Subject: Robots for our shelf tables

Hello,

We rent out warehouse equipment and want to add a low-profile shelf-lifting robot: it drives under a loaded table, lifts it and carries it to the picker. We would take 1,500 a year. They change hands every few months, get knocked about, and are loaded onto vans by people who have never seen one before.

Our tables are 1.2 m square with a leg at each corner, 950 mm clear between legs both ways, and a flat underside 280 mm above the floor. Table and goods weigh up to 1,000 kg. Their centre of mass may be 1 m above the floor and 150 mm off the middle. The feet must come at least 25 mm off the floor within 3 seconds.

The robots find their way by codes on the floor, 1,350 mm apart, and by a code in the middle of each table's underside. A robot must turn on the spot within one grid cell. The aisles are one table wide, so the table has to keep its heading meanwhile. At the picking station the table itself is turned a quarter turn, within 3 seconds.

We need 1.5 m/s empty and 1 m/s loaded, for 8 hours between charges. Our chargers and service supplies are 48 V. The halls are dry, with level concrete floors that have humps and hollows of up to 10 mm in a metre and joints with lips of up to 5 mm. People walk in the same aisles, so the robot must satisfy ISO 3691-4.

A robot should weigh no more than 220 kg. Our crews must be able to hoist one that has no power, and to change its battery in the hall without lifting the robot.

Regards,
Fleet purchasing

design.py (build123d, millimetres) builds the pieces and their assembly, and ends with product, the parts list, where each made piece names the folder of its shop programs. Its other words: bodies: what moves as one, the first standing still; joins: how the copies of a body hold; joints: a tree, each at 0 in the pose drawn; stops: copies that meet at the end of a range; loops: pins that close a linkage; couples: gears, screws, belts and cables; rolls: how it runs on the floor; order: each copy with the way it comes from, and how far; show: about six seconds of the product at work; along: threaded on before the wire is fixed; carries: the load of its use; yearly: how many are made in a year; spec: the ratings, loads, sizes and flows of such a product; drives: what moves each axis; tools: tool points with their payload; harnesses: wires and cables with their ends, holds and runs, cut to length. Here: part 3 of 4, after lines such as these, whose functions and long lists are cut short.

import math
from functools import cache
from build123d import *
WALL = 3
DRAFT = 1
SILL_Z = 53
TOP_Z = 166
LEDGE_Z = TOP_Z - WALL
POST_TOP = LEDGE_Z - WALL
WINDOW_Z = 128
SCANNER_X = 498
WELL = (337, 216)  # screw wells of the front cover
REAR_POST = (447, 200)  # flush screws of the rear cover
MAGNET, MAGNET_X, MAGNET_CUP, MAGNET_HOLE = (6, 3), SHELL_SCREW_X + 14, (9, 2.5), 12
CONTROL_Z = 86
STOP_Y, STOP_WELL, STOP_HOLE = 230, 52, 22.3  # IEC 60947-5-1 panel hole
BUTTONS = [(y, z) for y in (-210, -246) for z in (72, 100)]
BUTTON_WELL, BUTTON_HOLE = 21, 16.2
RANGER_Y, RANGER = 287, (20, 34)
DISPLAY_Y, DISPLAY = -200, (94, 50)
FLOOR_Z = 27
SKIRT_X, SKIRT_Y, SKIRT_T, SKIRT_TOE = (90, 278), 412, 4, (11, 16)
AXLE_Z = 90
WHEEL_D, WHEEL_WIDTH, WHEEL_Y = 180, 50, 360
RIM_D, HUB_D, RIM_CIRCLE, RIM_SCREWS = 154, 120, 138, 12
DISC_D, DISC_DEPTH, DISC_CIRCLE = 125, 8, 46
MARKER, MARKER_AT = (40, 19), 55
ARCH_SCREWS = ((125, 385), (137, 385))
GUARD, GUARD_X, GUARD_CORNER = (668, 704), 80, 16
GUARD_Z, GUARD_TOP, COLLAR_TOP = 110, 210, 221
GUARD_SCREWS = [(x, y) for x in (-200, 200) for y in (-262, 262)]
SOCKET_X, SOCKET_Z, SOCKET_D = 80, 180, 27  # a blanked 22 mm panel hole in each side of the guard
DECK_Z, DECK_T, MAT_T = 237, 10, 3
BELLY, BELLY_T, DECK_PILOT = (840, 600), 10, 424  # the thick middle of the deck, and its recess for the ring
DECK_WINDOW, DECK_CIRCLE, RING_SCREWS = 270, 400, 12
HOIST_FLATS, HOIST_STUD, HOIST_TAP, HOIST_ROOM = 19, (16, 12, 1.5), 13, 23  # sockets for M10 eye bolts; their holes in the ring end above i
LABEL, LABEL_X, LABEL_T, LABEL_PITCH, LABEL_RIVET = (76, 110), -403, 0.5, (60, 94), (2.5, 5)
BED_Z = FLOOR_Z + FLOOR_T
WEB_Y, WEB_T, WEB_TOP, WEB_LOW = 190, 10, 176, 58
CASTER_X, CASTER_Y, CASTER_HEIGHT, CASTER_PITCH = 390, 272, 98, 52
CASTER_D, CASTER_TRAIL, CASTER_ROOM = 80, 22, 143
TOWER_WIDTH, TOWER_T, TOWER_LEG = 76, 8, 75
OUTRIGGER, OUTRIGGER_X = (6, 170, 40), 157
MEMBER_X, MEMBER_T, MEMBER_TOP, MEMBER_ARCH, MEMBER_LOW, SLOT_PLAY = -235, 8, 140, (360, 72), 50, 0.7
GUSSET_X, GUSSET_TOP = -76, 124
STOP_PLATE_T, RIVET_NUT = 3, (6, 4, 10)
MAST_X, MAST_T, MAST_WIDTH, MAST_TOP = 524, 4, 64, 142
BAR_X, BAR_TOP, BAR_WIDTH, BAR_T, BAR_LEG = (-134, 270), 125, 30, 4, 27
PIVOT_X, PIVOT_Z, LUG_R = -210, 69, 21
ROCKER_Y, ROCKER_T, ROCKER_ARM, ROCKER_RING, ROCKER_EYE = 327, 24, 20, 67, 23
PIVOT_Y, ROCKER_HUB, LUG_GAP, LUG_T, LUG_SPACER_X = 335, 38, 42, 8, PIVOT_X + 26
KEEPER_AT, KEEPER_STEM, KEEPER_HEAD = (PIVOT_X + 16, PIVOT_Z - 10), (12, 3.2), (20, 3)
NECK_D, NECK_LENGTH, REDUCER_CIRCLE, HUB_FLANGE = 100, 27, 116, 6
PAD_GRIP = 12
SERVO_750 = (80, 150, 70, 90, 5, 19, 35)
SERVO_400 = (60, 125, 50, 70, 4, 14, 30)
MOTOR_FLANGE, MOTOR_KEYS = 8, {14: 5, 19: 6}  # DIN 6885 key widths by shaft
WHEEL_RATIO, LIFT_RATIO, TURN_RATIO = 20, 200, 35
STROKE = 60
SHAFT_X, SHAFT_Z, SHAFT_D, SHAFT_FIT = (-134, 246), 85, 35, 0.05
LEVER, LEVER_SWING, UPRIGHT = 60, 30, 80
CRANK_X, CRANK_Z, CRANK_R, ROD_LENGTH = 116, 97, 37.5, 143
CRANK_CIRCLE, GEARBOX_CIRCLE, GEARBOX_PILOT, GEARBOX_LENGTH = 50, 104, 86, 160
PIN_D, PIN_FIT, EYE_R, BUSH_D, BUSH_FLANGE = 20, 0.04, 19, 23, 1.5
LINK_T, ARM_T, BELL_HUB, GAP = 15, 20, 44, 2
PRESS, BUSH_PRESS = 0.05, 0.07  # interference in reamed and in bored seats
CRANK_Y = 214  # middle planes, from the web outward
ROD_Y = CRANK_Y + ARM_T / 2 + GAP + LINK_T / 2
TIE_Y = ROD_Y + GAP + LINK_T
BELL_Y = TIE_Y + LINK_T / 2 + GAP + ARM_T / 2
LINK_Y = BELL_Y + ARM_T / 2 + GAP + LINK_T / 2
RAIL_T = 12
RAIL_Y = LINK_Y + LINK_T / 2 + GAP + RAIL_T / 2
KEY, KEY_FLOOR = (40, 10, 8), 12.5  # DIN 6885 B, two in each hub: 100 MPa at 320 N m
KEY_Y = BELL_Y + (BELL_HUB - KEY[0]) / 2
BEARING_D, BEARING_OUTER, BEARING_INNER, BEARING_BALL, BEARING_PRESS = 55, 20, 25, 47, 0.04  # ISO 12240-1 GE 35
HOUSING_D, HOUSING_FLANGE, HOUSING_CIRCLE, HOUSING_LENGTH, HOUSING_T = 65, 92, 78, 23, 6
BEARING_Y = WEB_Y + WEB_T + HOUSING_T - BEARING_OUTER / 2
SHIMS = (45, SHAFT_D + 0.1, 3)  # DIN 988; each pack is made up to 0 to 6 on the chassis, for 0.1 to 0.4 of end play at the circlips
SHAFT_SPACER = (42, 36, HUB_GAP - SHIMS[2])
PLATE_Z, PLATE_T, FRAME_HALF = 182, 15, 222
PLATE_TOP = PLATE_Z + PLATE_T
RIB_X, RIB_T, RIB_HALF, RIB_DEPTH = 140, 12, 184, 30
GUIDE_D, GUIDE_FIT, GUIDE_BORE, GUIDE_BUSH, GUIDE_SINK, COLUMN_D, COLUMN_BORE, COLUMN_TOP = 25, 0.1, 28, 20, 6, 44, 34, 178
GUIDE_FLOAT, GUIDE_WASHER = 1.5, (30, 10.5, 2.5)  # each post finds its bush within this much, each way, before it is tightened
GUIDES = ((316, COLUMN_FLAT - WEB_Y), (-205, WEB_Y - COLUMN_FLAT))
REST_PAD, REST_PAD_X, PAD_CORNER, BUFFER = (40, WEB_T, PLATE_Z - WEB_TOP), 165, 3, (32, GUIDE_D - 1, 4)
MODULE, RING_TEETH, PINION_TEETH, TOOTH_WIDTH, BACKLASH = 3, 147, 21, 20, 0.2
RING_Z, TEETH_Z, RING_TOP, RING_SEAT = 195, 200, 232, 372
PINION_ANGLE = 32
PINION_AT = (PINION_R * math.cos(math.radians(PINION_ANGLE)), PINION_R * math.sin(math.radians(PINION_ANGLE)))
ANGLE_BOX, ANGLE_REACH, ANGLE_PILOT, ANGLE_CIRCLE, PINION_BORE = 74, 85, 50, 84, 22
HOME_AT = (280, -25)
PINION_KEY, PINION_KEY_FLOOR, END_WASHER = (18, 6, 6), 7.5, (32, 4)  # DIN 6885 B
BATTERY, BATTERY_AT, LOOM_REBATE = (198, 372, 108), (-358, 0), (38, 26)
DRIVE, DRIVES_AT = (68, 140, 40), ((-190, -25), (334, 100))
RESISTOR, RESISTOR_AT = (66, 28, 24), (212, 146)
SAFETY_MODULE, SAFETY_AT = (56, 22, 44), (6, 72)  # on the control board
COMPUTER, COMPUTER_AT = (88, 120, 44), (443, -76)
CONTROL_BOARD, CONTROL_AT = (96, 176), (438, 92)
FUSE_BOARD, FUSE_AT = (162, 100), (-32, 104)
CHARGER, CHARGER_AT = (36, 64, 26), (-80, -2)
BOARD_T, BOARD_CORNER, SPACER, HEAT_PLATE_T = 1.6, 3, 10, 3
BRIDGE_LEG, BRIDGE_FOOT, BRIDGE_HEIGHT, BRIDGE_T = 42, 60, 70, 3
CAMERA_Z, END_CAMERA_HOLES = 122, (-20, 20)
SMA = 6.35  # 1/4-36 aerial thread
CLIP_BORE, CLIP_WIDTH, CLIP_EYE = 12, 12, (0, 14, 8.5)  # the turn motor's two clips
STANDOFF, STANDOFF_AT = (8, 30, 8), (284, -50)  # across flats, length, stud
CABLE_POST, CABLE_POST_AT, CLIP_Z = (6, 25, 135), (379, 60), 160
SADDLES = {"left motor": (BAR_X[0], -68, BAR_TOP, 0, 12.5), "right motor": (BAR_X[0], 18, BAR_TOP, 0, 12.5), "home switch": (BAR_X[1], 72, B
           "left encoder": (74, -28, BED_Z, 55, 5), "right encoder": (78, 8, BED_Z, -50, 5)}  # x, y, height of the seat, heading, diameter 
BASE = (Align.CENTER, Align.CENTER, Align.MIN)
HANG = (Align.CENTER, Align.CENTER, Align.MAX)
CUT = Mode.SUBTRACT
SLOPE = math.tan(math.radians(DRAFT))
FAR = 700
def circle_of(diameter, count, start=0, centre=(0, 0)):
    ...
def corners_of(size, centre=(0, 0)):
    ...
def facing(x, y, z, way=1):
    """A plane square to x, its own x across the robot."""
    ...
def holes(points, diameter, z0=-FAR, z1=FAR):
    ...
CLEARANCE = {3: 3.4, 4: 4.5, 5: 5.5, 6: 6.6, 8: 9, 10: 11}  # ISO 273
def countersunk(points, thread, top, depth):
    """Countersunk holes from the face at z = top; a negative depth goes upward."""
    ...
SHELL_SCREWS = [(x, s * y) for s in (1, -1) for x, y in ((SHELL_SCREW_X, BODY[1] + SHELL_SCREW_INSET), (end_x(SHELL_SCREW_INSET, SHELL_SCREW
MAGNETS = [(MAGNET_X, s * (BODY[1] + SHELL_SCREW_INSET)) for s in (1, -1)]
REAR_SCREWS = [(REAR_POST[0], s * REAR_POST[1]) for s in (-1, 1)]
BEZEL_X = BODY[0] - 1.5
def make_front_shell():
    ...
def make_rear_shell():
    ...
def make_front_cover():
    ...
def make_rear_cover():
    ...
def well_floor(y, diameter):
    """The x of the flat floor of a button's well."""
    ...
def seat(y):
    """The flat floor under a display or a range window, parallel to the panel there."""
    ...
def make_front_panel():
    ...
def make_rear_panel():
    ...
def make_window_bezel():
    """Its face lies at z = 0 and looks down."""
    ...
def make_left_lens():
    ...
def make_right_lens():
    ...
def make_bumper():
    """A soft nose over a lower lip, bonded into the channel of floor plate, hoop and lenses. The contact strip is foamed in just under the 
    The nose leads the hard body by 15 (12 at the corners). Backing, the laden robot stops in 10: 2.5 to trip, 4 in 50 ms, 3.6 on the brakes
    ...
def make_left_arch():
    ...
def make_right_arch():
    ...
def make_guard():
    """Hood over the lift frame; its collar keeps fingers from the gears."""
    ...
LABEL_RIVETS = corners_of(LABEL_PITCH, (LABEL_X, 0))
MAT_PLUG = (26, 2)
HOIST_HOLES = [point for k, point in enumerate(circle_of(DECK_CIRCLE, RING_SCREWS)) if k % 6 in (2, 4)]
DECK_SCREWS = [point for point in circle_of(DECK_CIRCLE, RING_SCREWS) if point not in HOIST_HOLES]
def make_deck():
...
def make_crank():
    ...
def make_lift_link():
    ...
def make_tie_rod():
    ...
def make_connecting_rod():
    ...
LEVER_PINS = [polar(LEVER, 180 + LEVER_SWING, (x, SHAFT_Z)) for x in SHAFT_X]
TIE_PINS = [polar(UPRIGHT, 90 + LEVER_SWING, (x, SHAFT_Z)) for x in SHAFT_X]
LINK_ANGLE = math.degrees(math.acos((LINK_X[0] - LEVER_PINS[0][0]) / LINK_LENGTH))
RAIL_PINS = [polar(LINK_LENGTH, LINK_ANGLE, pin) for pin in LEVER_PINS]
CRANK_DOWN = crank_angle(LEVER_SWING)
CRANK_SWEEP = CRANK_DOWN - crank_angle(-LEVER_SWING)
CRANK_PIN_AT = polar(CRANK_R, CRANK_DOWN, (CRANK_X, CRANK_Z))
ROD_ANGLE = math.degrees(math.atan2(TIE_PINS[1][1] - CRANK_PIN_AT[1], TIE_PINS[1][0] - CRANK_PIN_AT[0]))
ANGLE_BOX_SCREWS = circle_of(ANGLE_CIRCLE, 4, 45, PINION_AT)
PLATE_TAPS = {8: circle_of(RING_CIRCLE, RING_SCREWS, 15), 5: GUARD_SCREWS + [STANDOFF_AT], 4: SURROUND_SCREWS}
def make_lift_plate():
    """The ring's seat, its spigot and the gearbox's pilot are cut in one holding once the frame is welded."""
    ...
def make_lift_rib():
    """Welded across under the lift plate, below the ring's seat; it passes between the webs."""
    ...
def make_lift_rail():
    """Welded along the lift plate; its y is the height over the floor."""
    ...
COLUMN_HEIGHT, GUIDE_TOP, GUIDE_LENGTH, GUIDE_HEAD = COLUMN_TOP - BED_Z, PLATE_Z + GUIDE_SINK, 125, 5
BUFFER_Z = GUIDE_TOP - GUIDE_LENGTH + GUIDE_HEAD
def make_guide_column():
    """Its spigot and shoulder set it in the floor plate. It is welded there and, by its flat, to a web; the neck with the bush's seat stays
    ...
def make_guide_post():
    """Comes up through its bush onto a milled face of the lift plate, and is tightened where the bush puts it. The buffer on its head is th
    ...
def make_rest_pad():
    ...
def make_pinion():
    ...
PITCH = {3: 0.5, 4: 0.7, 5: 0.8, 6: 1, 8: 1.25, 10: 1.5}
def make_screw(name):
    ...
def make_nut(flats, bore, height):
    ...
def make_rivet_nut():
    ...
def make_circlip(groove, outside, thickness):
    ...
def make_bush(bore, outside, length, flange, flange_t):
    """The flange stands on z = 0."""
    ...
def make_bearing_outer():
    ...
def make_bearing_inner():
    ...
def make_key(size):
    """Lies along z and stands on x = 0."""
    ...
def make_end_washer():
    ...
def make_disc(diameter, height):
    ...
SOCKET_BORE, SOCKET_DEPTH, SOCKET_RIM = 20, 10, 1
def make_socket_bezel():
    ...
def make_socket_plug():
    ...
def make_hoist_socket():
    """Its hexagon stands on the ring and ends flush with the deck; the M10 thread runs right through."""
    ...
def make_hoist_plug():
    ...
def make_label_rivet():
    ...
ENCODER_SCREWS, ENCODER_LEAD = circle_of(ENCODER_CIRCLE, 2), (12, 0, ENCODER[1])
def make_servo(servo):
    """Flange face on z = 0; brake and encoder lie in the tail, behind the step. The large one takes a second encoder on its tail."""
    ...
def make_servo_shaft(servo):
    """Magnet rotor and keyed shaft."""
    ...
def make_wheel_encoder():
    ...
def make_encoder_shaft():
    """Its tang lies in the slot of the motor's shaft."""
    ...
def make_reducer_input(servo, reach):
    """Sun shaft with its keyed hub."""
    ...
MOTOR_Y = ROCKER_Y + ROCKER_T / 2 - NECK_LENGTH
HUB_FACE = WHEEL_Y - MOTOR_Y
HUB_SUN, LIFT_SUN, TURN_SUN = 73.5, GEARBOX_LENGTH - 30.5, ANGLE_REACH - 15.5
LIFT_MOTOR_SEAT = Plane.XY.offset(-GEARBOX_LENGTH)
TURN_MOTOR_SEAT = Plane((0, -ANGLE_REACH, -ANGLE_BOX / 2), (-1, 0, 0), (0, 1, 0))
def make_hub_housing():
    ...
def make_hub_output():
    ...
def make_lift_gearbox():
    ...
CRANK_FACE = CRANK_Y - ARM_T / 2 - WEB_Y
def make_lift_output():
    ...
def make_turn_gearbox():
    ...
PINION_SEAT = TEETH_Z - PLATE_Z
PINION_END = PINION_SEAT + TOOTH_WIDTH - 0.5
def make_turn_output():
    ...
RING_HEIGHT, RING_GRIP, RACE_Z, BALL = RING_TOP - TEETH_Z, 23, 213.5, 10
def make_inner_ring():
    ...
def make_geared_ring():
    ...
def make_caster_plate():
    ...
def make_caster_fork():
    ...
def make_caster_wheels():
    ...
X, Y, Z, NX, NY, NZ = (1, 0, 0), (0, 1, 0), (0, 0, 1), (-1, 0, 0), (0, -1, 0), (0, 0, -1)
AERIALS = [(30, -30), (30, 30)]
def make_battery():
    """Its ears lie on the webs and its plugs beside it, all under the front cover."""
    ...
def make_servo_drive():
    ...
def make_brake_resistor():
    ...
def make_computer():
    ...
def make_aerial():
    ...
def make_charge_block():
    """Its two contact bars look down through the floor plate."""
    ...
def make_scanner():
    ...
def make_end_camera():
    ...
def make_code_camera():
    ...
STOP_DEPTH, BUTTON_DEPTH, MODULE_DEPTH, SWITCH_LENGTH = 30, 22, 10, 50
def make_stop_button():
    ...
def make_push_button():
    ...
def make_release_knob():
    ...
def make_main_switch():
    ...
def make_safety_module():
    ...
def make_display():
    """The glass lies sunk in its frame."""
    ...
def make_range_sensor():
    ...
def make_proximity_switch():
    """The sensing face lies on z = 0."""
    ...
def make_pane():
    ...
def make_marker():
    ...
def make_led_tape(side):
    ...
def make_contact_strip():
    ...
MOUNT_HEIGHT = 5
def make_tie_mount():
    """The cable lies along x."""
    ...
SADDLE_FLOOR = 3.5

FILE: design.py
def make_tie_saddle():
    """The cable lies along x, over the sunk screw."""
    with BuildPart() as part:
        Box(22, 14, MOUNT_HEIGHT, align=BASE)
        holes([(0, 0)], 10, SADDLE_FLOOR)
        countersunk([(0, 0)], 4, SADDLE_FLOOR, SADDLE_FLOOR)
        with Locations((-8, 0, 2.5), (8, 0, 2.5)):
            Box(4, FAR, 2, mode=CUT)
    return part.part


def make_cable_clip():
    """Its foot lies on z = 0 round the screw; the cables run along x."""
    _, reach, radius = CLIP_EYE
    with BuildPart() as part:
        with BuildSketch(Plane.YZ):
            with Locations((reach, 0)):
                Rectangle(reach + CLIP_WIDTH / 2, 2, align=(Align.MAX, Align.MIN))
            with Locations((reach, radius)):
                Circle(radius)
                Circle(CLIP_BORE / 2, mode=CUT)
        extrude(amount=CLIP_WIDTH / 2, both=True)
        holes([(0, 0)], CLEARANCE[5])
    return part.part


def make_clip_standoff():
    flats, length, stud = STANDOFF
    with BuildPart() as part:
        with BuildSketch():
            RegularPolygon(flats / 2, 6, major_radius=False)
        extrude(amount=length)
        Cylinder(2.5, stud, align=HANG)
        holes([(0, 0)], 5, length - 10)
    return part.part


# ---------------------------------------------------------------- places
SIDES = (-1, 1)  # left, right
SIDE_NAMES = ("left", "right")
FRONT, REAR = ENDS = (Rot(0, 0, 180), Rot(0, 0, 0))
FLIP = Rot(180, 0, 0)


def upright(point, y, angle=0):
    """A flat piece standing along the robot at (x, z): its y points up, its z to the left."""
    return Pos(point[0], y, point[1]) * Rot(90, 0, 0) * Rot(0, 0, angle)


def outward(side, point, y):
    """At (x, z) on that side, y from the middle, with z pointing out of the robot."""
    return Pos(point[0], side * y, point[1]) * Rot(-90 * side, 0, 0)


def inward(side, point, y):
    return outward(side, point, y) * FLIP


def spots(points, z=0, turn=REAR):
    return [Pos(x, y, z) * turn for x, y in points]


AXLE, PIVOT, CRANK = (0, AXLE_Z), (PIVOT_X, PIVOT_Z), (CRANK_X, CRANK_Z)
SHAFTS = [(x, SHAFT_Z) for x in SHAFT_X]
HUBS = [outward(s, AXLE, MOTOR_Y) for s in SIDES]
ROCKERS = [end * upright(AXLE, -ROCKER_Y) for end in (REAR, FRONT)]
BELLS = [upright(shaft, s * BELL_Y, LEVER_SWING) for s in SIDES for shaft in SHAFTS]
BEARINGS = [outward(s, shaft, BEARING_Y) for s in SIDES for shaft in SHAFTS]
COVER_POSTS = [(way * x, s * y) for way, (x, y) in ((-1, WELL), (1, REAR_POST)) for s in SIDES]
WHEELS = [end * outward(-1, AXLE, WHEEL_Y) for end in (REAR, FRONT)]
LIFT_GEARBOX = outward(1, CRANK, WEB_Y)
LIFT_MOTOR = LIFT_GEARBOX * LIFT_MOTOR_SEAT.location * FRONT
CRANK_PLACE = LIFT_GEARBOX * Rot(0, 0, -CRANK_DOWN) * Pos(0, 0, CRANK_FACE)
TURN_GEARBOX = Pos(*PINION_AT, PLATE_Z)
TURN_MOTOR = TURN_GEARBOX * TURN_MOTOR_SEAT.location
PINION_PLACE = Pos(*PINION_AT, TEETH_Z) * Rot(0, 0, PINION_ANGLE + 180)
SOCKETS = [outward(s, (SOCKET_X, SOCKET_Z), GUARD[1] / 2 - SLOPE * (SOCKET_Z - GUARD_Z)) * Rot(s * DRAFT, 0, 0) for s in SIDES]
ENCODERS = [hub * Pos(0, 0, -SERVO_750[1]) * FLIP for hub in HUBS]
KEEPERS = [outward(s, KEEPER_AT, PIVOT_Y + PIVOT_GRIP / 2) for s in SIDES]
STANDOFF_PLACE = Pos(*STANDOFF_AT, PLATE_Z) * FLIP
CLIPS = [STANDOFF_PLACE * Pos(0, 0, STANDOFF[1]), facing(CABLE_POST_AT[0] + CABLE_POST[0] / 2, CABLE_POST_AT[1], CLIP_Z).location]
PLATE_BED = BED_Z + HEAT_PLATE_T
BATTERY_PLACE, CHARGER_PLACE, COMPUTER_PLACE = Pos(*BATTERY_AT, BED_Z), Pos(*CHARGER_AT, BED_Z), Pos(*COMPUTER_AT, PLATE_BED)
RESISTOR_PLACE = Pos(*RESISTOR_AT, BED_Z)
DRIVE_PLACES = [Pos(*DRIVES_AT[0], BED_Z), Pos(*DRIVES_AT[1], PLATE_BED) * FRONT]
CODE_CAMERAS = [Pos(0, 0, BED_Z + BRIDGE_HEIGHT), Pos(0, 0, BED_Z + BRIDGE_HEIGHT - BRIDGE_T) * Rot(0, 180, 0)]
END_CAMERAS = [end * facing(MAST_X + MAST_T, 0, CAMERA_Z).location * end for end in ENDS]
SCANNER_PLACE = FRONT * Pos(SCANNER_X, 0, MAST_TOP)
BEZELS = [end * facing(BEZEL_X, 0, WINDOW_Z, -1).location for end in ENDS]
STOPS = [end * facing(well_floor(STOP_Y, STOP_WELL), STOP_Y, CONTROL_Z).location for end in ENDS]
BUTTON_PLACES = [FRONT * facing(well_floor(y, BUTTON_WELL), y, z).location for y, z in BUTTONS]
RANGERS = [FRONT * seat(-s * RANGER_Y).location for s in SIDES]
SWITCHES = [outward(1, point, TIE_Y - LINK_T / 2 - 6.5) for point in LIFT_SWITCHES] + [Pos(*HOME_AT, DECK_Z - BELLY_T - 6)]
LINK_EYES = [place for s in SIDES for low, high in zip(LEVER_PINS, RAIL_PINS) for place in (inward(s, low, LINK_Y - LINK_T / 2), outward(s, high, LINK_Y + LINK_T / 2))]
TIE_EYES = [outward(s, point, TIE_Y + LINK_T / 2) for s in SIDES for point in TIE_PINS]
ROD_EYES = [inward(1, CRANK_PIN_AT, ROD_Y - LINK_T / 2), outward(1, TIE_PINS[1], ROD_Y + LINK_T / 2)]
ROCKER_EYES = [place for s in SIDES for place in (inward(s, PIVOT, PIVOT_Y - ROCKER_HUB / 2), outward(s, PIVOT, PIVOT_Y + ROCKER_HUB / 2))]
LEVER_PIN_PLACES = ([outward(s, point, BELL_Y - ARM_T / 2) for s in SIDES for point in LEVER_PINS]
                    + [inward(s, TIE_PINS[k], BELL_Y + ARM_T / 2) for s, k in ((-1, 0), (-1, 1), (1, 0))])
DRIVE_PIN_PLACE = inward(1, TIE_PINS[1], BELL_Y + ARM_T / 2)
RAIL_PIN_PLACES = [inward(s, point, RAIL_Y + RAIL_T / 2) for s in SIDES for point in RAIL_PINS]
PIVOT_PIN_PLACES = [inward(s, PIVOT, PIVOT_Y + PIVOT_GRIP / 2) for s in SIDES]
CRANK_PIN_PLACE = outward(1, CRANK_PIN_AT, ROD_Y + LINK_T / 2 - CRANK_PIN_GRIP)
PIN_GRIPS = ((LEVER_PIN_PLACES, LEVER_GRIP), ([DRIVE_PIN_PLACE], DRIVE_GRIP), (RAIL_PIN_PLACES, RAIL_GRIP), ([CRANK_PIN_PLACE], CRANK_PIN_GRIP))
CIRCLIPS = [place * Pos(0, 0, grip + 0.25) for places, grip in PIN_GRIPS for place in places]

SCREWS = {"Caster screw": "ISO4762 M8x20", "Tower screw": "ISO10642 M8x16", "Housing screw": "ISO10642 M5x16", "Gearbox screw": "ISO10642 M6x20", "Crank screw": "ISO4762 M8x25",
          "Motor screw": "ISO4762 M5x20", "Reducer screw": "ISO4762 M6x30", "Rim screw": "ISO4762 M5x50", "Disc screw": "ISO4762 M4x10",
          "Post screw": "ISO7380 M10x25", "Ring screw": "ISO4762 M8x35", "Turn gearbox screw": "ISO10642 M6x25",
          "Turn motor screw": "ISO4762 M4x16", "Pinion screw": "ISO10642 M6x16", "Deck screw": "ISO10642 M10x30", "Home mark": "ISO7380 M6x8",
          "Guard screw": "ISO7380 M5x12", "Surround screw": "ISO7380 M4x10", "Sill screw": "ISO7380 M4x12", "Arch screw": "ISO7380 M4x8",
          "Shell screw": "ISO10642 M4x8", "Cover screw": "ISO7380 M4x8", "Battery screw": "ISO4762 M5x12", "Floor screw": "ISO4762 M4x8",
          "Plate screw": "ISO4762 M4x12", "Sensor screw": "ISO4762 M4x10", "Camera screw": "ISO4762 M3x6", "Control board screw": "ISO4762 M3x20",
          "Fuse board screw": "ISO4762 M3x16", "Rear cover screw": "ISO10642 M4x10", "Keeper screw": "ISO10642 M5x12", "Encoder screw": "ISO4762 M3x8",
          "Saddle screw": "ISO10642 M4x8", "Clip screw": "ISO4762 M5x8"}


def screws(name, places):
    return [place * make_screw(SCREWS[name]) for place in places]


def each(places, piece):
    return [place * piece for place in places]


# Cable tie mounts: x, y, height of the seat, heading, diameter of the bundle
MOUNTS = {
    **{f"signal {n}": (x, y, BED_Z, angle, d) for n, (x, y, angle, d) in enumerate((
        (340, 7, 0, 18.5), (270, -33, 40, 15), (190, -74, 0, 15), (55, -74, 0, 15), (-80, -86, 15, 15), (-200, -135, 25, 12), (-300, -161, 0, 10.5), (-435, -161, 0, 10.5)), 1)},
    **{f"data {n}": (x, y, BED_Z, angle, d) for n, (x, y, angle, d) in enumerate((
        (295, -96, 0, 10), (190, -98, 0, 10), (60, -98, 0, 10), (-80, -118, 20, 7.5), (-190, -162, 20, 7.5), (-300, -179, 0, 7.5), (-420, -179, 0, 7.5)), 1)},
    **{name: (x, y, BED_Z, angle, d) for name, x, y, angle, d in (
        ("front left 1", -480, -203, 90, 5.5), ("front left 2", -470, -262, 90, 3), ("front right 1", -484, -65, 90, 8.5), ("front right 2", -490, 52, 90, 8.5),
        ("front right 3", -490, 188, 80, 6.5), ("front right 4", -470, 262, 90, 3), ("rear left 1", 510, 50, 90, 3), ("rear left 2", 510, -55, 90, 3),
        ("rear left 3", 498, -165, 80, 3), ("rear left 4", 470, -262, 90, 3), ("rear right 1", 480, 203, 90, 4.5), ("rear right 2", 470, 262, 90, 3),
        ("auxiliary 1", 20, 43, 0, 6.2), ("auxiliary 2", 205, 48, -15, 6.2), ("lift supply 1", 175, 84, 0, 10), ("lift supply 2", 262, 92, 0, 10),
        ("battery lead", -190, 104, 0, 13), ("charge", -190, 70, 0, 9), ("resistor lead", 212, 111, 0, 7), ("encoders", 200, -8, 0, 10))},
    **{name: (x, y, BAR_TOP, angle, d) for name, x, y, angle, d in (
        ("wheel supply", BAR_X[0], -25, 0, 11), ("lower switch", BAR_X[0] - 7.5, 105, 90, 3.2), ("upper switch", BAR_X[0] + 7.5, 90, 90, 3.2), ("lift motor", BAR_X[1], -104, 10, 12.5))},
    "battery plug": (MEMBER_X - 9, WEB_Y + WEB_T / 2, WEB_LOW, 90, 14),
}
MOUNT_PLACES, SADDLE_PLACES = ([Pos(x, y, z) * Rot(0, 0, angle) for x, y, z, angle, _ in table.values()] for table in (MOUNTS, SADDLES))
POST_MOUNT, POST_TIE = Pos(0, 0, -60) * CLIPS[1], f"Tie mount-{len(MOUNTS) + 1}"


if __name__ == "__main__":
    assembly = Compound(children=[
        Pos(0, 0, FLOOR_Z) * make_floor_plate(),  # Floor plate-1
        *each([upright((0, 0), y) for y in (-WEB_Y, WEB_Y + WEB_T)], make_web()),  # Web
        *each([Plane((x, -WEB_Y, BAR_TOP - BAR_T / 2), NZ, Y).location for x in BAR_X], make_cross_bar()),  # Cross bar
        facing(MEMBER_X, 0, 0).location * make_cross_member(),  # Cross member-1
        *each([facing(GUSSET_X + MEMBER_T / 2, 0, 0, s).location for s in SIDES], make_gusset()),  # Gusset
        *each([Pos(x, y, CASTER_HEIGHT) * Rot(0, 0, math.copysign(90, y)) for x, y in CASTERS[2:]], make_caster_tower()),  # Caster tower
        *each([upright((0, 0), s * (LUG_Y - LUG_T / 2)) for s in SIDES], make_pivot_beam()),  # Pivot beam
        *each([upright((0, 0), s * (LUG_Y + LUG_GAP + LUG_T / 2)) for s in SIDES], make_pivot_lug()),  # Pivot lug
        *each([facing(LUG_SPACER_X, s * PIVOT_Y, BED_Z).location for s in SIDES], make_lug_spacer()),  # Lug spacer

        *each([Pos(OUTRIGGER_X, s * (WEB_Y + WEB_T + OUTRIGGER[1] / 2), BED_Z) for s in SIDES], make_outrigger()),  # Outrigger
        *each(ENDS, make_hoop()),  # Hoop
        *each([place * Pos(0, 0, -WALL - STOP_PLATE_T) for place in STOPS], make_stop_plate()),  # Stop plate
        *each([end * place for end in ENDS for place in spots(HOOP_HOLES, SILL_Z, FLIP)], make_rivet_nut()),  # Rivet nut
        *each([end * Pos(SKIRT_MIDDLE, SKIRT_Y, SILL_Z) * Rot(0, 0, 90) for end in ENDS], make_left_skirt()),  # Left skirt
        *each([end * Pos(SKIRT_MIDDLE, -SKIRT_Y, SILL_Z) * Rot(0, 0, -90) for end in ENDS], make_right_skirt()),  # Right skirt
        *each([Pos(x, y, POST_TOP) * Rot(0, 0, math.copysign(90, y)) for x, y in corners_of([2 * v for v in SHELL_SCREWS[0]])], make_side_post()),  # Side post
        *each([end * place for end in ENDS for place in spots(SHELL_SCREWS[1::2], POST_TOP, FRONT)] + spots(COVER_POSTS, POST_TOP), make_end_post()),  # End post
        Pos(*CABLE_POST_AT, BED_Z) * make_cable_post(),  # Cable post-1
        SCANNER_PLACE * make_scanner_mast(),  # Scanner mast-1
        facing(MAST_X, 0, BED_Z).location * make_camera_mast(),  # Camera mast-1
        *each(spots(CASTERS), make_caster_plate()),  # Caster plate
        *each(spots(CASTERS), make_caster_fork()),  # Caster fork
        *each([upright((x + CASTER_TRAIL, CASTER_D / 2), y) for x, y in CASTERS], make_caster_wheels()),  # Caster wheels
        *screws("Caster screw", [Pos(*at) * place for at in CASTERS[:2] for place in spots(CASTER_HOLES, CASTER_HEIGHT + PAD_GRIP)]),  # Caster screw
        *screws("Tower screw", [Pos(*at) * place for at in CASTERS[2:] for place in spots(CASTER_HOLES, CASTER_HEIGHT + TOWER_T - 0.24)]),  # Tower screw

        ROCKERS[0] * make_left_rocker(),  # Left rocker-1
        ROCKERS[1] * make_right_rocker(),  # Right rocker-1
        *each(PIVOT_PIN_PLACES, make_pivot_pin()),  # Pivot pin
        *each(KEEPERS, make_pin_keeper()),  # Pin keeper
        *screws("Keeper screw", [keeper * Pos(0, 0, KEEPER_TOP - 0.15) for keeper in KEEPERS]),  # Keeper screw
        *each(spots(STOP_POSTS, BED_Z), make_stop_post()),  # Stop post
        *each(spots(STOP_POSTS, BED_Z) + spots(STOP_POSTS, BED_Z + POST_HEAD, FLIP), make_droop_pad()),  # Droop pad
        *screws("Post screw", spots(STOP_POSTS, FLOOR_Z, FLIP) + spots(GUIDES, PLATE_TOP + GUIDE_WASHER[2])),  # Post screw
        *each(HUBS, make_hub_housing()),  # Hub housing
        *each(HUBS, make_reducer_input(SERVO_750, HUB_SUN)),  # Hub input
        *each([wheel * Pos(0, 0, -HUB_FACE) for wheel in WHEELS], make_hub_output()),  # Hub output
        *screws("Reducer screw", [hub * place for hub in HUBS for place in spots(circle_of(REDUCER_CIRCLE, 6), NECK_LENGTH - ROCKER_T, FLIP)]),  # Reducer screw
        *each(HUBS + [LIFT_MOTOR], make_servo(SERVO_750)),  # Servo motor
        *each(HUBS + [LIFT_MOTOR], make_servo_shaft(SERVO_750)),  # Servo rotor
        *screws("Motor screw", [motor * place for motor in HUBS + [LIFT_MOTOR] for place in spots(circle_of(SERVO_750[3], 4, 45), -MOTOR_FLANGE, FLIP)]),  # Motor screw
        *each(ENCODERS, make_wheel_encoder()),  # Wheel encoder
        *each(ENCODERS, make_encoder_shaft()),  # Encoder shaft
        *screws("Encoder screw", [encoder * place for encoder in ENCODERS for place in spots(ENCODER_SCREWS, 3)]),  # Encoder screw
        *each(WHEELS, make_rim()),  # Rim
        *each(WHEELS, make_tyre()),  # Tyre
        *screws("Rim screw", [wheel * place for wheel in WHEELS for place in spots(circle_of(RIM_CIRCLE, RIM_SCREWS, 15), RIM_GRIP)]),  # Rim screw
        *each([wheel * Pos(0, 0, RIM_SEAT) for wheel in WHEELS], make_wheel_disc()),  # Wheel disc
        *screws("Disc screw", [wheel * place for wheel in WHEELS for place in spots(circle_of(DISC_CIRCLE, 3, 90), RIM_SEAT + 2.5)]),  # Disc screw
        *each([wheel * Pos(0, MARKER_AT, WHEEL_WIDTH) for wheel in WHEELS], make_marker()),  # Wheel reflector

        *each([upright(shaft, 0, LEVER_SWING) for shaft in SHAFTS], make_cross_shaft()),  # Cross shaft
        *each([outward(s, shaft, WEB_Y + WEB_T) for s in SIDES for shaft in SHAFTS], make_bearing_housing()),  # Bearing housing
        *each(BEARINGS, make_bearing_outer()),  # Bearing outer ring
        *each(BEARINGS, make_bearing_inner()),  # Bearing inner ring
        *screws("Housing screw", [outward(s, point, WEB_Y + WEB_T + HOUSING_T - 0.15) for s in SIDES for point in HOUSING_SCREWS]),  # Housing screw
        *each([bearing * Pos(0, 0, BEARING_INNER / 2) for bearing in BEARINGS[:3]], make_shaft_spacer()),  # Shaft spacer
        *each([bearing * Pos(0, 0, BEARING_INNER / 2 + SHAFT_SPACER[2]) for bearing in BEARINGS[:3]], ring(*SHIMS)),  # Shim pack
        *each([upright(shaft, s * KEY_Y, LEVER_SWING + turn) * Pos(KEY_FLOOR, 0, 0) for s in SIDES for shaft in SHAFTS for turn in (0, 180)], make_key(KEY)),  # Shaft key
        *each(BELLS[:3], make_bell_crank()),  # Bell crank
        BELLS[3] * make_drive_crank(),  # Drive crank-1
        *each([outward(s, shaft, SHAFT_GROOVE + 0.05) for s in SIDES for shaft in SHAFTS], make_circlip(33, 42, 1.5)),  # Shaft circlip
        *each([upright(pin, s * LINK_Y, LINK_ANGLE) for s in SIDES for pin in LEVER_PINS], make_lift_link()),  # Lift link
        *each([upright(TIE_PINS[0], s * TIE_Y) for s in SIDES], make_tie_rod()),  # Tie rod
        upright(CRANK_PIN_AT, ROD_Y, ROD_ANGLE) * make_connecting_rod(),  # Connecting rod-1
        *each(LINK_EYES + TIE_EYES + ROD_EYES + ROCKER_EYES, make_bush(PIN_D, BUSH_D + PRESS, LINK_T, 30, BUSH_FLANGE)),  # Pin bush
        *each(LEVER_PIN_PLACES, make_lever_pin()),  # Lever pin
        DRIVE_PIN_PLACE * make_drive_pin(),  # Drive pin-1
        *each(RAIL_PIN_PLACES, make_rail_pin()),  # Rail pin
        *each(CIRCLIPS, make_circlip(19, 26, 1.2)),  # Pin circlip
        LIFT_GEARBOX * make_lift_gearbox(),  # Lift gearbox-1
        LIFT_MOTOR * make_reducer_input(SERVO_750, LIFT_SUN),  # Lift input-1
        CRANK_PLACE * Pos(0, 0, -CRANK_FACE) * make_lift_output(),  # Lift output-1
        *screws("Gearbox screw", [outward(1, point, WEB_Y + WEB_T - 0.18) for point in GEARBOX_SCREWS]),  # Gearbox screw
        CRANK_PLACE * make_crank(),  # Crank-1
        CRANK_PIN_PLACE * make_crank_pin(),  # Crank pin-1
        *screws("Crank screw", [CRANK_PLACE * place for place in spots(CRANK_SCREWS, CRANK_GRIP)]),  # Crank screw
        *each([Pos(*at, BED_Z) * end for at, end in zip(GUIDES, ENDS)], make_guide_column()),  # Guide column
        *each(spots(GUIDES, COLUMN_TOP), make_bush(GUIDE_D, GUIDE_BORE + BUSH_PRESS, GUIDE_BUSH, 36, 2)),  # Guide bush
        *each(spots(GUIDES, GUIDE_TOP), make_guide_post()),  # Guide post
        *each(spots(GUIDES, BUFFER_Z), ring(*BUFFER)),  # Guide buffer
        *each(spots(GUIDES, PLATE_TOP), ring(*GUIDE_WASHER)),  # Guide washer
        *each(spots(corners_of((2 * REST_PAD_X, 2 * WEB_Y + WEB_T)), WEB_TOP), make_rest_pad()),  # Rest pad
        Pos(0, 0, PLATE_Z) * make_lift_plate(),  # Lift plate-1
        *each([upright((0, 0), s * RAIL_Y) for s in SIDES], make_lift_rail()),  # Lift rail
        *each([facing(s * RIB_X, 0, PLATE_Z).location for s in SIDES], make_lift_rib()),  # Lift rib
        *each(SWITCHES, make_proximity_switch()),  # Proximity switch
        *each([outward(1, point, WEB_Y + WEB_T) for point in LIFT_SWITCHES] + [Pos(*HOME_AT, PLATE_TOP)], make_nut(18, 12, 6)),  # Switch nut

        Pos(0, 0, RING_Z) * make_inner_ring(),  # Inner ring-1
        Pos(0, 0, TEETH_Z) * make_geared_ring(),  # Geared ring-1
        *screws("Ring screw", spots(PLATE_TAPS[8], RING_Z + RING_GRIP)),  # Ring screw
        TURN_GEARBOX * make_turn_gearbox(),  # Turn gearbox-1
        TURN_MOTOR * make_reducer_input(SERVO_400, TURN_SUN),  # Turn input-1
        PINION_PLACE * Pos(0, 0, -PINION_SEAT) * make_turn_output(),  # Turn output-1
        *screws("Turn gearbox screw", spots(ANGLE_BOX_SCREWS, PLATE_TOP - 0.18)),  # Turn gearbox screw
        TURN_MOTOR * make_servo(SERVO_400),  # Turn motor-1
        TURN_MOTOR * make_servo_shaft(SERVO_400),  # Turn rotor-1
        *screws("Turn motor screw", [TURN_MOTOR * place for place in spots(circle_of(SERVO_400[3], 4, 45), -MOTOR_FLANGE, FLIP)]),  # Turn motor screw
        PINION_PLACE * make_pinion(),  # Pinion-1
        PINION_PLACE * Pos(PINION_KEY_FLOOR, 0, TOOTH_WIDTH / 2) * make_key(PINION_KEY),  # Pinion key-1
        PINION_PLACE * Pos(0, 0, TOOTH_WIDTH) * make_end_washer(),  # Pinion washer-1
        *screws("Pinion screw", [PINION_PLACE * Pos(0, 0, TOOTH_WIDTH + END_WASHER[1] - 0.18)]),  # Pinion screw
        *each(spots(HOIST_HOLES, RING_TOP), make_hoist_socket()),  # Hoist socket
        Pos(0, 0, DECK_Z) * make_deck(),  # Deck-1
        *screws("Deck screw", spots(DECK_SCREWS, DECK_Z + DECK_T - 0.3)),  # Deck screw
        *screws("Home mark", spots([HOME_AT], DECK_Z - BELLY_T, FLIP)),  # Home mark
        Pos(0, 0, DECK_Z + DECK_T) * make_mat(),  # Mat-1
        *each(spots(DECK_SCREWS, DECK_Z + DECK_T), make_disc(*MAT_PLUG)),  # Mat plug
        *each(spots(HOIST_HOLES, DECK_Z + DECK_T), make_hoist_plug()),  # Hoist plug
        Pos(LABEL_X, 0, DECK_Z + DECK_T) * make_rating_plate(),  # Rating plate-1
        *each(spots(LABEL_RIVETS, DECK_Z + DECK_T + LABEL_T), make_label_rivet()),  # Label rivet
        Pos(0, 0, PLATE_TOP) * make_window_surround(),  # Window surround-1
        *screws("Surround screw", spots(PLATE_TAPS[4], PLATE_TOP + WALL)),  # Surround screw
        REAR * make_guard(),  # Guard-1
        *screws("Guard screw", spots(GUARD_SCREWS, PLATE_TOP + WALL)),  # Guard screw
        *each(SOCKETS, make_socket_bezel()),  # Socket bezel
        *each(SOCKETS, make_socket_plug()),  # Socket plug
        *each([place * Pos(0, 0, -WALL - 5) for place in SOCKETS], make_nut(27, 22, 5)),  # Socket nut

        FRONT * make_front_shell(),  # Front shell-1
        REAR * make_rear_shell(),  # Rear shell-1
        *screws("Shell screw", [end * place for end in ENDS for place in spots(SHELL_SCREWS, LEDGE_Z - 0.12)]),  # Shell screw
        FRONT * make_front_cover(),  # Front cover-1
        REAR * make_rear_cover(),  # Rear cover-1
        *each([end * place for end in ENDS for place in spots(MAGNETS, POST_TOP)], make_disc(*MAGNET)),  # Cover magnet
        *screws("Cover screw", spots(COVER_POSTS[:2], POST_TOP + 2.5)),  # Cover screw
        *screws("Rear cover screw", spots(REAR_SCREWS, TOP_Z - 0.12)),  # Rear cover screw
        *each(BEZELS, make_window_bezel()),  # Window bezel
        *each([bezel * Pos(0, 0, 2.5) for bezel in BEZELS], make_pane()),  # Pane
        FRONT * make_front_panel(),  # Front panel-1
        REAR * make_rear_panel(),  # Rear panel-1
        *each(ENDS, make_left_lens()),  # Left lens
        *each(ENDS, make_right_lens()),  # Right lens
        *each(ENDS, make_led_tape(1)),  # Left LED tape
        *each(ENDS, make_led_tape(-1)),  # Right LED tape
        *screws("Sill screw", [end * place for end in ENDS for place in spots(HOOP_HOLES, SILL_Z + 2.5)]),  # Sill screw
        *each(ENDS, make_bumper()),  # Bumper
        *each(ENDS, make_contact_strip()),  # Contact strip
        *each(ENDS, make_left_arch()),  # Left arch
        *each(ENDS, make_right_arch()),  # Right arch
        *screws("Arch screw", spots([p for x, y in ARCH_SCREWS for p in corners_of((2 * x, 2 * y))], SILL_Z + 2.5)),  # Arch screw
        *each(STOPS, make_stop_button()),  # Stop button
        *each(STOPS, ring(42, STOP_HOLE, 2)),  # Stop collar
        *each([place * Pos(0, 0, -WALL - STOP_PLATE_T - 5) for place in STOPS], make_nut(27, 22, 5)),  # Stop nut
        *each(BUTTON_PLACES[:2], make_push_button()),  # Push button
        BUTTON_PLACES[2] * make_main_switch(),  # Main switch-1
        BUTTON_PLACES[3] * make_release_knob(),  # Release knob-1
        *each([place * Pos(0, 0, -WALL - 3) for place in BUTTON_PLACES], make_nut(19, 16, 3)),  # Button nut
        *each(RANGERS, make_range_sensor()),  # Range sensor
        seat(DISPLAY_Y).location * make_display(),  # Display-1

        SCANNER_PLACE * make_scanner(),  # Scanner-1
        *each(END_CAMERAS, make_end_camera()),  # End camera
        *screws("Sensor screw", [SCANNER_PLACE * place for place in spots(SCANNER_HOLES, -MAST_T, FLIP)] + [camera * Pos(x, 0, -MAST_T) * FLIP for camera in END_CAMERAS for x in END_CAMERA_HOLES]),  # Sensor screw
        Pos(0, 0, BED_Z) * make_camera_bridge(),  # Camera bridge-1
        *each(CODE_CAMERAS, make_code_camera()),  # Code camera
        *screws("Camera screw", [camera * place for camera in CODE_CAMERAS for place in spots(CODE_CAMERA_HOLES[::3], 3)]),  # Camera screw
        BATTERY_PLACE * make_battery(),  # Battery-1
        *screws("Battery screw", spots(BATTERY_SCREWS, WEB_LOW + 4)),  # Battery screw
        CHARGER_PLACE * make_charge_block(),  # Charge block-1
        Pos(0, 0, BED_Z) * make_heat_plate(),  # Heat plate-1
        *each(DRIVE_PLACES, make_servo_drive()),  # Servo drive
        RESISTOR_PLACE * make_brake_resistor(),  # Brake resistor-1
        COMPUTER_PLACE * make_computer(),  # Computer-1
        *each([COMPUTER_PLACE * place for place in spots(AERIALS, COMPUTER[2])], make_aerial()),  # Aerial
        *screws("Floor screw", spots(BRIDGE_SCREWS, BED_Z + BRIDGE_T) + spots(DRIVE_SCREWS[0], BED_Z + 3) + spots(CHARGER_SCREWS, BED_Z + 4) + spots(RESISTOR_SCREWS, BED_Z + 3)),  # Floor screw
        *screws("Plate screw", spots(DRIVE_SCREWS[1] + COMPUTER_SCREWS, PLATE_BED + 3)),  # Plate screw
        Pos(*CONTROL_AT, PLATE_BED + SPACER) * make_control_board(),  # Control board-1
        Pos(*CONTROL_AT, PLATE_BED + SPACER + BOARD_T) * Pos(*SAFETY_AT) * make_safety_module(),  # Safety controller-1
        Pos(*FUSE_AT, BED_Z + SPACER) * make_fuse_board(),  # Fuse board-1
        *each(spots(CONTROL_SCREWS, PLATE_BED) + spots(FUSE_SCREWS, BED_Z), ring(6, 3.2, SPACER)),  # Board spacer
        *screws("Control board screw", spots(CONTROL_SCREWS, PLATE_BED + SPACER + BOARD_T)),  # Control board screw
        *screws("Fuse board screw", spots(FUSE_SCREWS, BED_Z + SPACER + BOARD_T)),  # Fuse board screw
        *each(MOUNT_PLACES + [POST_MOUNT], make_tie_mount()),  # Tie mount
        *each(SADDLE_PLACES, make_tie_saddle()),  # Tie saddle
        *screws("Saddle screw", [place * Pos(0, 0, SADDLE_FLOOR - 0.12) for place in SADDLE_PLACES]),  # Saddle screw
        STANDOFF_PLACE * make_clip_standoff(),  # Clip standoff-1
        *each(CLIPS, make_cable_clip()),  # Cable clip
        *screws("Clip screw", [clip * Pos(0, 0, 2) for clip in CLIPS]),  # Clip screw
    ])


# ---------------------------------------------------------------- product
def some(name, *numbers):
    return [f"{name}-{n}" for n in numbers]


def run(name, last, first=1):
    return some(name, *range(first, last + 1))


def batch(name, count, k):
    """The k-th lot of count copies."""
    return run(name, k * count, (k - 1) * count + 1)


def tapped(points, d, z0, z1, plane=Plane.XY, pitch=None, male=False):
    return [{"male": male, "d": d, "pitch": pitch or PITCH[d], "from": tuple(plane.from_local_coords((x, y, z0))), "to": tuple(plane.from_local_coords((x, y, z1)))} for x, y in points]


def motor_taps(plane, servo):
    return tapped(circle_of(servo[3], 4, 45), servo[4], 0, 15, plane)


def axial(d, pitch, z0, z1, male=False):
    return tapped([(0, 0)], d, z0, z1, pitch=pitch, male=male)


def bought(name, material, finish, grams, threads=None):
    return {"bought": name, "material": material, "finish": finish, "grams": grams, **({"threads": threads} if threads else {})}


S235, S355, ALLOY = "mild steel S235", "structural steel S355", "alloy steel 42CrMo4"
PAINT, BLACK = "#26272a paint", "#1d1e21 plastic"
MADE = [(S235, PAINT, ["Cross bar", "Cable post", "Hoop", "Scanner mast", "Camera mast", "Camera bridge"]),
        (S355, PAINT, ["Floor plate", "Web", "Cross member", "Gusset", "Outrigger", "Caster tower", "Pivot beam", "Pivot lug", "Lug spacer", "Guide column", "Left skirt", "Right skirt", "Side post", "End post",
                       "Stop plate", "Lift plate", "Lift rail", "Lift rib"]),
        (S355, "zinc steel", ["Lift link", "Tie rod", "Connecting rod", "Bearing housing", "Shaft spacer", "Pin keeper"]),
        (S355, "blackened steel", ["Rim"]),
        ("steel C45", "zinc steel", ["Stop post"]),
        (ALLOY, "blackened steel", ["Cross shaft", "Bell crank", "Drive crank", "Crank", "Lever pin", "Drive pin", "Rail pin", "Pivot pin", "Crank pin", "Guide post"]),
        ("case-hardening steel 16MnCr5", "blackened steel", ["Pinion"]),
        ("ductile iron", "dark grey paint", ["Left rocker", "Right rocker"]),
        ("aluminium 6061-T6", "aluminium", ["Deck"]),
        ("aluminium 5052-H32", "aluminium", ["Heat plate"]),
        ("aluminium 5052-H32", "#47484b paint", ["Rating plate"]),
        ("rubber NBR", "#3b3b3d rubber", ["Mat", "Droop pad", "Rest pad"]),
        ("foam", "#222224 rubber", ["Bumper"]),  # self-skinning polyurethane
        ("rubber", "#8b8b7a rubber", ["Tyre"]),
        ("PC-ABS", "#f1f2f4 plastic", ["Front shell", "Rear shell"]),
        ("PC-ABS", BLACK, ["Front cover", "Rear cover"]),
        ("ABS", BLACK, ["Front panel", "Rear panel", "Window bezel", "Left arch", "Right arch", "Wheel disc", "Guard"]),
        ("ABS", "#38393c plastic", ["Window surround"]),
        ("PC", "#343a38 plastic", ["Left lens", "Right lens"]),  # smoked: dark until lit
        ("FR4", "green plastic", ["Control board", "Fuse board"])]
SERVO = "servo motor 48 V 750 W 2.39 N m, 80 frame, with encoder, slotted tail shaft and 24 V 2.5 N m brake"
SMALL_SERVO = "servo motor 48 V 400 W 1.27 N m, 60 frame, with encoder and 24 V brake"
HUB = "planetary hub reducer 20:1 with taper bearings and oil seal"
LIFT_BOX = "planetary gearbox 200:1, 400 N m, flange output on taper bearings"
TURN_BOX = "right-angle planetary gearbox 35:1"
SLEWING = "sealed four-point slewing ring bearing 300 x 447 x 37, module 3, 147 teeth, four of its deck holes tapped M16x1.5"
CASTER = "twin-wheel swivel castor 80 mm, 500 kg at 6 km/h"
BEARING = "maintenance-free spherical plain bearing GE 35 UK, 35 x 55 x 25"
SAFE_ENCODER = "safety encoder 38 mm, PL d, sine and cosine, 5 V 0.3 W, with lead"
BLANK = "blanking plug 22 mm with chromed bezel"
TAPE = "flexible red and green LED tape 24 V 3 W with JST PH socket"
pieces = {name: {"folder": name.lower().replace(" ", "_"), "material": material, "finish": finish} for material, finish, names in MADE for name in names}
pieces |= {name: {"bought": size, "finish": "blackened steel"} for name, size in SCREWS.items()}  # class 10.9, each with a DIN 267-28 locking patch
pieces |= {
    "Servo motor": bought(SERVO, "aluminium", "black paint", 2500, tapped(ENCODER_SCREWS, 3, -SERVO_750[1], 8 - SERVO_750[1])),
    "Servo rotor": bought(SERVO, "steel", "steel", 600),
    "Wheel encoder": bought(SAFE_ENCODER, "aluminium", "#e6b91e paint", 60),
    "Encoder shaft": bought(SAFE_ENCODER, "stainless steel", "steel", 6),
    "Turn motor": bought(SMALL_SERVO, "aluminium", "black paint", 1400),
    "Turn rotor": bought(SMALL_SERVO, "steel", "steel", 300),
    "Hub housing": bought(HUB, "steel", "blackened steel", 2600, motor_taps(Plane.XY, SERVO_750) + tapped(circle_of(REDUCER_CIRCLE, 6), 6, NECK_LENGTH, NECK_LENGTH + HUB_FLANGE)),
    "Hub input": bought(HUB, "steel", "steel", 200),
    "Hub output": bought(HUB, "steel", "blackened steel", 2400, tapped(circle_of(RIM_CIRCLE, RIM_SCREWS, 15), 5, HUB_FACE, HUB_FACE - HUB_FLANGE)
                         + tapped(circle_of(DISC_CIRCLE, 3, 90), 4, HUB_FACE + RIM_SEAT, HUB_FACE + RIM_SEAT - 10)),
    "Lift gearbox": bought(LIFT_BOX, "steel", "#27509b paint", 6000, motor_taps(LIFT_MOTOR_SEAT, SERVO_750) + tapped(circle_of(GEARBOX_CIRCLE, 6), 6, 0, -14)),
    "Lift input": bought(LIFT_BOX, "steel", "steel", 200),
    "Lift output": bought(LIFT_BOX, "steel", "steel", 1300, tapped(circle_of(CRANK_CIRCLE, 7), 8, CRANK_FACE, CRANK_FACE - 17)),
    "Turn gearbox": bought(TURN_BOX, "aluminium", "#27509b paint", 2000, motor_taps(TURN_MOTOR_SEAT, SERVO_400) + tapped(circle_of(ANGLE_CIRCLE, 4, 45), 6, 0, -14)),
    "Turn input": bought(TURN_BOX, "steel", "steel", 120),
    "Turn output": bought(TURN_BOX, "steel", "steel", 450, tapped([(0, 0)], 6, PINION_END, PINION_END - 18)),
    "Inner ring": bought(SLEWING, "steel", "blackened steel", 7500),
    "Geared ring": bought(SLEWING, "steel", "blackened steel", 9900, tapped(DECK_SCREWS, 10, RING_HEIGHT, RING_HEIGHT - 20)
                          + tapped(HOIST_HOLES, HOIST_STUD[0], RING_HEIGHT, RING_HEIGHT - HOIST_TAP, pitch=HOIST_STUD[2])),

    "Caster plate": bought(CASTER, "steel", "zinc steel", 400, tapped(corners_of((CASTER_PITCH, CASTER_PITCH)), 8, CASTER_HEIGHT, CASTER_HEIGHT - 8)),
    "Caster fork": bought(CASTER, "steel", "zinc steel", 500),
    "Caster wheels": bought(CASTER, "polyurethane on steel", "#33342f plastic", 1050),
    "Pin bush": bought("PTFE-lined flanged plain bearing 20 x 23 x 16.5", "bronze", "bronze", 16),
    "Bearing outer ring": bought(BEARING, "steel", "steel", 120),
    "Bearing inner ring": bought(BEARING, "steel", "chrome", 110),
    "Guide bush": bought("self-lubricating flanged guide bush 25 x 28 x 22", "bronze", "bronze", 30),
    "Guide washer": bought("ISO 7093-1 washer 10.5 x 30 x 2.5, 300 HV", "steel", "zinc steel", 12),
    "Shim pack": bought("pack of DIN 988 shim rings 35 x 45, 0.1 to 1 thick", "steel", "steel", 15),
    "Guide buffer": bought("rubber buffer washer 24 x 32 x 4", "rubber NBR", "black rubber", 2),
    "Pin circlip": bought("DIN 471 circlip 20 x 1.2", "spring steel", "blackened steel", 2),
    "Shaft circlip": bought("DIN 471 circlip 35 x 1.5", "spring steel", "blackened steel", 4),
    "Shaft key": bought("DIN 6885 B key 10 x 8 x 40", "steel", "steel", 25),
    "Pinion key": bought("DIN 6885 B key 6 x 6 x 18", "steel", "steel", 5),
    "Pinion washer": bought("countersunk shaft-end washer 32 x 4", "steel", "zinc steel", 23),
    "Socket bezel": bought(BLANK, "brass", "chrome", 8, axial(22, 1, 0, -SOCKET_DEPTH, True)),
    "Socket plug": bought(BLANK, "PA6", "black plastic", 3),
    "Socket nut": bought("panel nut M22x1", "PA6", "black plastic", 2, axial(22, 1, 0, 5)),
    "Hoist socket": bought("hexagon thread adapter 19 x 15, M10 inside, M16x1.5 x 12 outside, with locking patch", "steel", "zinc steel", 39,
                           axial(HOIST_STUD[0], HOIST_STUD[2], 0, -HOIST_STUD[1], True) + axial(10, PITCH[10], DECK_Z + DECK_T - RING_TOP, -HOIST_STUD[1])),
    "Hoist plug": bought("push-in rubber plug for an M10 thread, head 26 x 2", "rubber NBR", "#3b3b3d rubber", 2.3),
    "Mat plug": bought("self-adhesive rubber disc 26 x 2", "rubber NBR", "#3b3b3d rubber", 1.3),
    "Label rivet": bought("ISO 8746 round-head grooved pin 2.5 x 5", "stainless steel", "steel", 0.3),
    "Cover magnet": {"bought": "MAGNET 6x3"},
    "Rivet nut": bought("thin-head blind rivet nut M4, 6 x 10", "steel", "zinc steel", 1, axial(4, PITCH[4], 0, RIVET_NUT[2])),
    "Switch nut": {"bought": "ISO4035 M12x1"},
    "Proximity switch": bought("inductive proximity sensor M12x1, 4 mm range, 24 V PNP, with lead", "brass", "nickel", 30, axial(12, 1, 0, 1 - SWITCH_LENGTH, True)),
    "Wheel reflector": bought("self-adhesive amber reflector 40 x 19", "acrylic", "#f07a1e plastic", 2),
    "Pane": bought("smoked window pane 66 x 32 x 2", "acrylic", "#101318 plastic", 5),
    "Left LED tape": bought(TAPE + ", left", "PET", "#38e07a plastic", 9),
    "Right LED tape": bought(TAPE + ", right", "PET", "#38e07a plastic", 9),
    "Contact strip": bought("safety edge contact strip 5 x 4, 24 V, 8k2 end resistor, with JST PH socket", "TPE", "yellow plastic", 80),
    "Stop button": bought("emergency stop button 22 mm, two NC contacts 24 V 3 A, screw terminals", "PA6", "#d3261f plastic", 35, axial(22, 1, 0, -12, True)),
    "Stop collar": bought("emergency stop collar 42 mm", "PA6", "#e6b91e plastic", 2),
    "Stop nut": bought("panel nut M22x1", "PA6", "black plastic", 2, axial(22, 1, 0, 5)),
    "Push button": bought("push button 16 mm, 24 V 1 A, screw terminals", "stainless steel", "#77787c plastic", 14, axial(16, 1, 0, -10, True)),
    "Main switch": bought("rotary selector switch 16 mm, two positions, 60 V 1 A, screw terminals", "PA6", "#1d1e21 plastic", 16, axial(16, 1, 0, -10, True)),
    "Release knob": bought("push button 16 mm with raised cap, 24 V 1 A, screw terminals", "PA6", "#1d1e21 plastic", 14, axial(16, 1, 0, -10, True)),
    "Button nut": bought("panel nut M16x1", "brass", "nickel", 3, axial(16, 1, 0, 3)),
    "Range sensor": bought("infrared range sensor 5 V 0.2 W with window and JST PH socket", "PC", "#43172b plastic", 8),
    "Display": bought("3.5 inch serial colour display 5 V 1.5 W with bonding gasket", "PC", "#35507c plastic", 60),
    "Scanner": bought("safety laser scanner 270 degrees, PL d, 24 V 4 W, two OSSD outputs, Ethernet", "PC", "#111214 plastic", 280, tapped(SCANNER_HOLES, 4, 0, 9)),
    "End camera": bought("USB depth camera 5 V 2 W", "aluminium", "black paint", 75, tapped([(x, 0) for x in END_CAMERA_HOLES], 4, 0, 9)),
    "Code camera": bought("USB code-reading camera with ring light 5 V 2.5 W", "aluminium", "black paint", 130),
    "Battery": bought("lithium-ion (NMC) battery pack 48 V 40 Ah, 13S8P, in a steel case with BMS protection, thermistors, shunt, 80 A fuse, isolator and switched charge port", "steel", "#2f4f7a paint", 12500),
    "Charge block": bought("docking charge contact block, two poles, 60 V 30 A", "PA6", "#b0703c plastic", 160),
    "Servo drive": bought("dual-channel servo drive 48 V 2 x 20 A, 40 A peak, inrush limiter, CANopen, safe torque off, brake outputs, braking chopper", "aluminium", "#e08a2e paint", 650),
    "Brake resistor": bought("aluminium-clad braking resistor 1.2 ohm, 100 W, 2.5 kJ a pulse, with leads", "aluminium", "aluminium", 120),
    "Safety controller": bought("two-channel safety controller module, PL e, 24 V 2 W, with test pulses, 8k2 edge inputs, two encoder inputs for safe speed and direction, and delayed outputs", "PC", "#e6b91e plastic", 60),
    "Computer": bought("fanless navigation computer 24 V 25 W with inertial unit, Ethernet and dual-band radio", "aluminium", "grey paint", 700,
                       tapped(AERIALS, SMA, COMPUTER[2], COMPUTER[2] + 7, pitch=0.7, male=True)),
    "Aerial": bought("SMA stub aerial 2.4 and 5 GHz", "ABS", "black plastic", 8, axial(SMA, 0.7, 0, 8)),
    "Tie mount": bought("self-adhesive cable tie mount 18 x 14", "PA6", "white plastic", 0.6),
    "Tie saddle": bought("screw-fixed cable tie saddle 22 x 14", "PA6", "black plastic", 1.2),
    "Cable clip": bought("DIN 3016 rubber-lined cable clamp 12 x 12", "steel", "zinc steel", 7),
    "Clip standoff": bought("hexagon standoff M5 x 30, male and female", "steel", "zinc steel", 12, axial(5, PITCH[5], 0, -STANDOFF[2], True) + axial(5, PITCH[5], STANDOFF[1], STANDOFF[1] - 10)),
    "Board spacer": bought("nylon spacer 6 x 3.2 x 10", "PA6", "white plastic", 0.2),
}

CASTER_NAMES = [f"{end} {side} caster" for end in ("front", "rear") for side in SIDE_NAMES]
SHAFT_NAMES = ("front shaft", "rear shaft")


def across(point, y=0):
    return [point[0], y, point[1]]


def hinge(name, on, at, axis, **more):
    return {"name": name, "type": "hinge", "on": on, "moves": name, "at": at, "axis": axis, **more}


bodies = {
    "chassis": ["Floor plate-1"],
    "lift frame": ["Lift plate-1", *run("Lift rail", 2), *run("Lift rib", 2), *run("Guide washer", 2), *run("Guide post", 2), *run("Guide buffer", 2), *some("Post screw", 3, 4), *run("Rail pin", 4), *run("Pin circlip", 12, 9),
                   "Inner ring-1", *run("Ring screw", RING_SCREWS), "Turn gearbox-1", *run("Turn gearbox screw", 4), "Turn motor-1", *run("Turn motor screw", 4),
                   "Proximity switch-3", "Switch nut-3", "Window surround-1", *run("Surround screw", 2), "Guard-1", *run("Guard screw", 4),
                   *run("Socket bezel", 2), *run("Socket plug", 2), *run("Socket nut", 2), "Clip standoff-1", "Cable clip-1", "Clip screw-1"],
    "deck": ["Geared ring-1", *run("Hoist socket", 4), "Deck-1", *run("Deck screw", len(DECK_SCREWS)), "Home mark-1", "Mat-1", *run("Mat plug", len(DECK_SCREWS)), *run("Hoist plug", 4), "Rating plate-1", *run("Label rivet", 4)],
    "pinion": ["Turn output-1", "Pinion-1", "Pinion key-1", "Pinion washer-1", "Pinion screw-1"],
    "turn rotor": ["Turn rotor-1", "Turn input-1"],
    "lift crank": ["Lift output-1", "Crank-1", "Crank pin-1", "Pin circlip-13", *run("Crank screw", 6)],
    "lift rotor": ["Servo rotor-3", "Lift input-1"],
    "connecting rod": ["Connecting rod-1", *batch("Pin bush", 2, 7)],
    "front shaft": ["Cross shaft-1", *[c for name in ("Bell crank", "Shaft spacer", "Bearing inner ring", "Shaft circlip") for c in some(name, 1, 3)], *some("Shaft key", 1, 2, 5, 6),
                    *some("Lever pin", 1, 3, 5, 7), *some("Pin circlip", 1, 3, 5, 7)],
    "rear shaft": ["Cross shaft-2", "Bell crank-2", "Drive crank-1", "Shaft spacer-2", *[c for name in ("Bearing inner ring", "Shaft circlip") for c in some(name, 2, 4)], *some("Shaft key", 3, 4, 7, 8),
                   *some("Lever pin", 2, 4, 6), "Drive pin-1", *some("Pin circlip", 2, 4, 6, 8)],
}
joints = [
    hinge("lift crank", "chassis", across(CRANK, CRANK_Y), Y, range=[0, CRANK_SWEEP]),
    hinge("lift rotor", "chassis", across(CRANK), Y),
    hinge("connecting rod", "lift crank", across(CRANK_PIN_AT, ROD_Y), Y),
    *[hinge(name, "chassis", across(shaft), Y) for name, shaft in zip(SHAFT_NAMES, SHAFTS)],
    {"name": "lift", "type": "slide", "on": "chassis", "moves": "lift frame", "at": [*GUIDES[0], COLUMN_TOP], "axis": Z, "range": [0, STROKE]},
    hinge("deck turn", "lift frame", [0, 0, TEETH_Z], Z, moves="deck"),
    hinge("pinion", "lift frame", [*PINION_AT, PLATE_Z], Z),
    hinge("turn rotor", "lift frame", tuple(TURN_MOTOR.position), Y),
]
loops = [{"between": ["connecting rod", "rear shaft"], "at": across(TIE_PINS[1], ROD_Y), "axis": Y}]
couples = [
    {"follows": "lift rotor", "drive": "lift crank", "ratio": LIFT_RATIO, "between": ["Lift input-1", "Lift output-1"], "unit": True},
    {"follows": "pinion", "drive": "deck turn", "ratio": -RING_TEETH / PINION_TEETH, "between": ["Pinion-1", "Geared ring-1"]},
    {"follows": "turn rotor", "drive": "pinion", "ratio": TURN_RATIO, "between": ["Turn input-1", "Turn output-1"], "unit": True},
]
stops = [{"joint": "lift", "at": 0, "between": ["Lift plate-1", "Rest pad-1"]}, {"joint": "lift", "at": STROKE, "between": ["Guide buffer-1", "Guide column-1"]}]
# Ratings: motor torque x ratio x efficiency (0.9 at the wheels, 0.84 at lift and turn) at 3,000 rpm; peaks as gearing and drive current allow
drives = [{"joint": "lift crank", "by": ["Servo motor-3", "Servo rotor-3"], "rated": 400, "peak": 640, "speed": 90, "brake": True},
          {"joint": "deck turn", "by": ["Turn motor-1", "Turn rotor-1"], "rated": 260, "peak": 520, "speed": 73, "brake": True}]
ROCKER_COPIES = ["Left rocker-1", "Right rocker-1"]
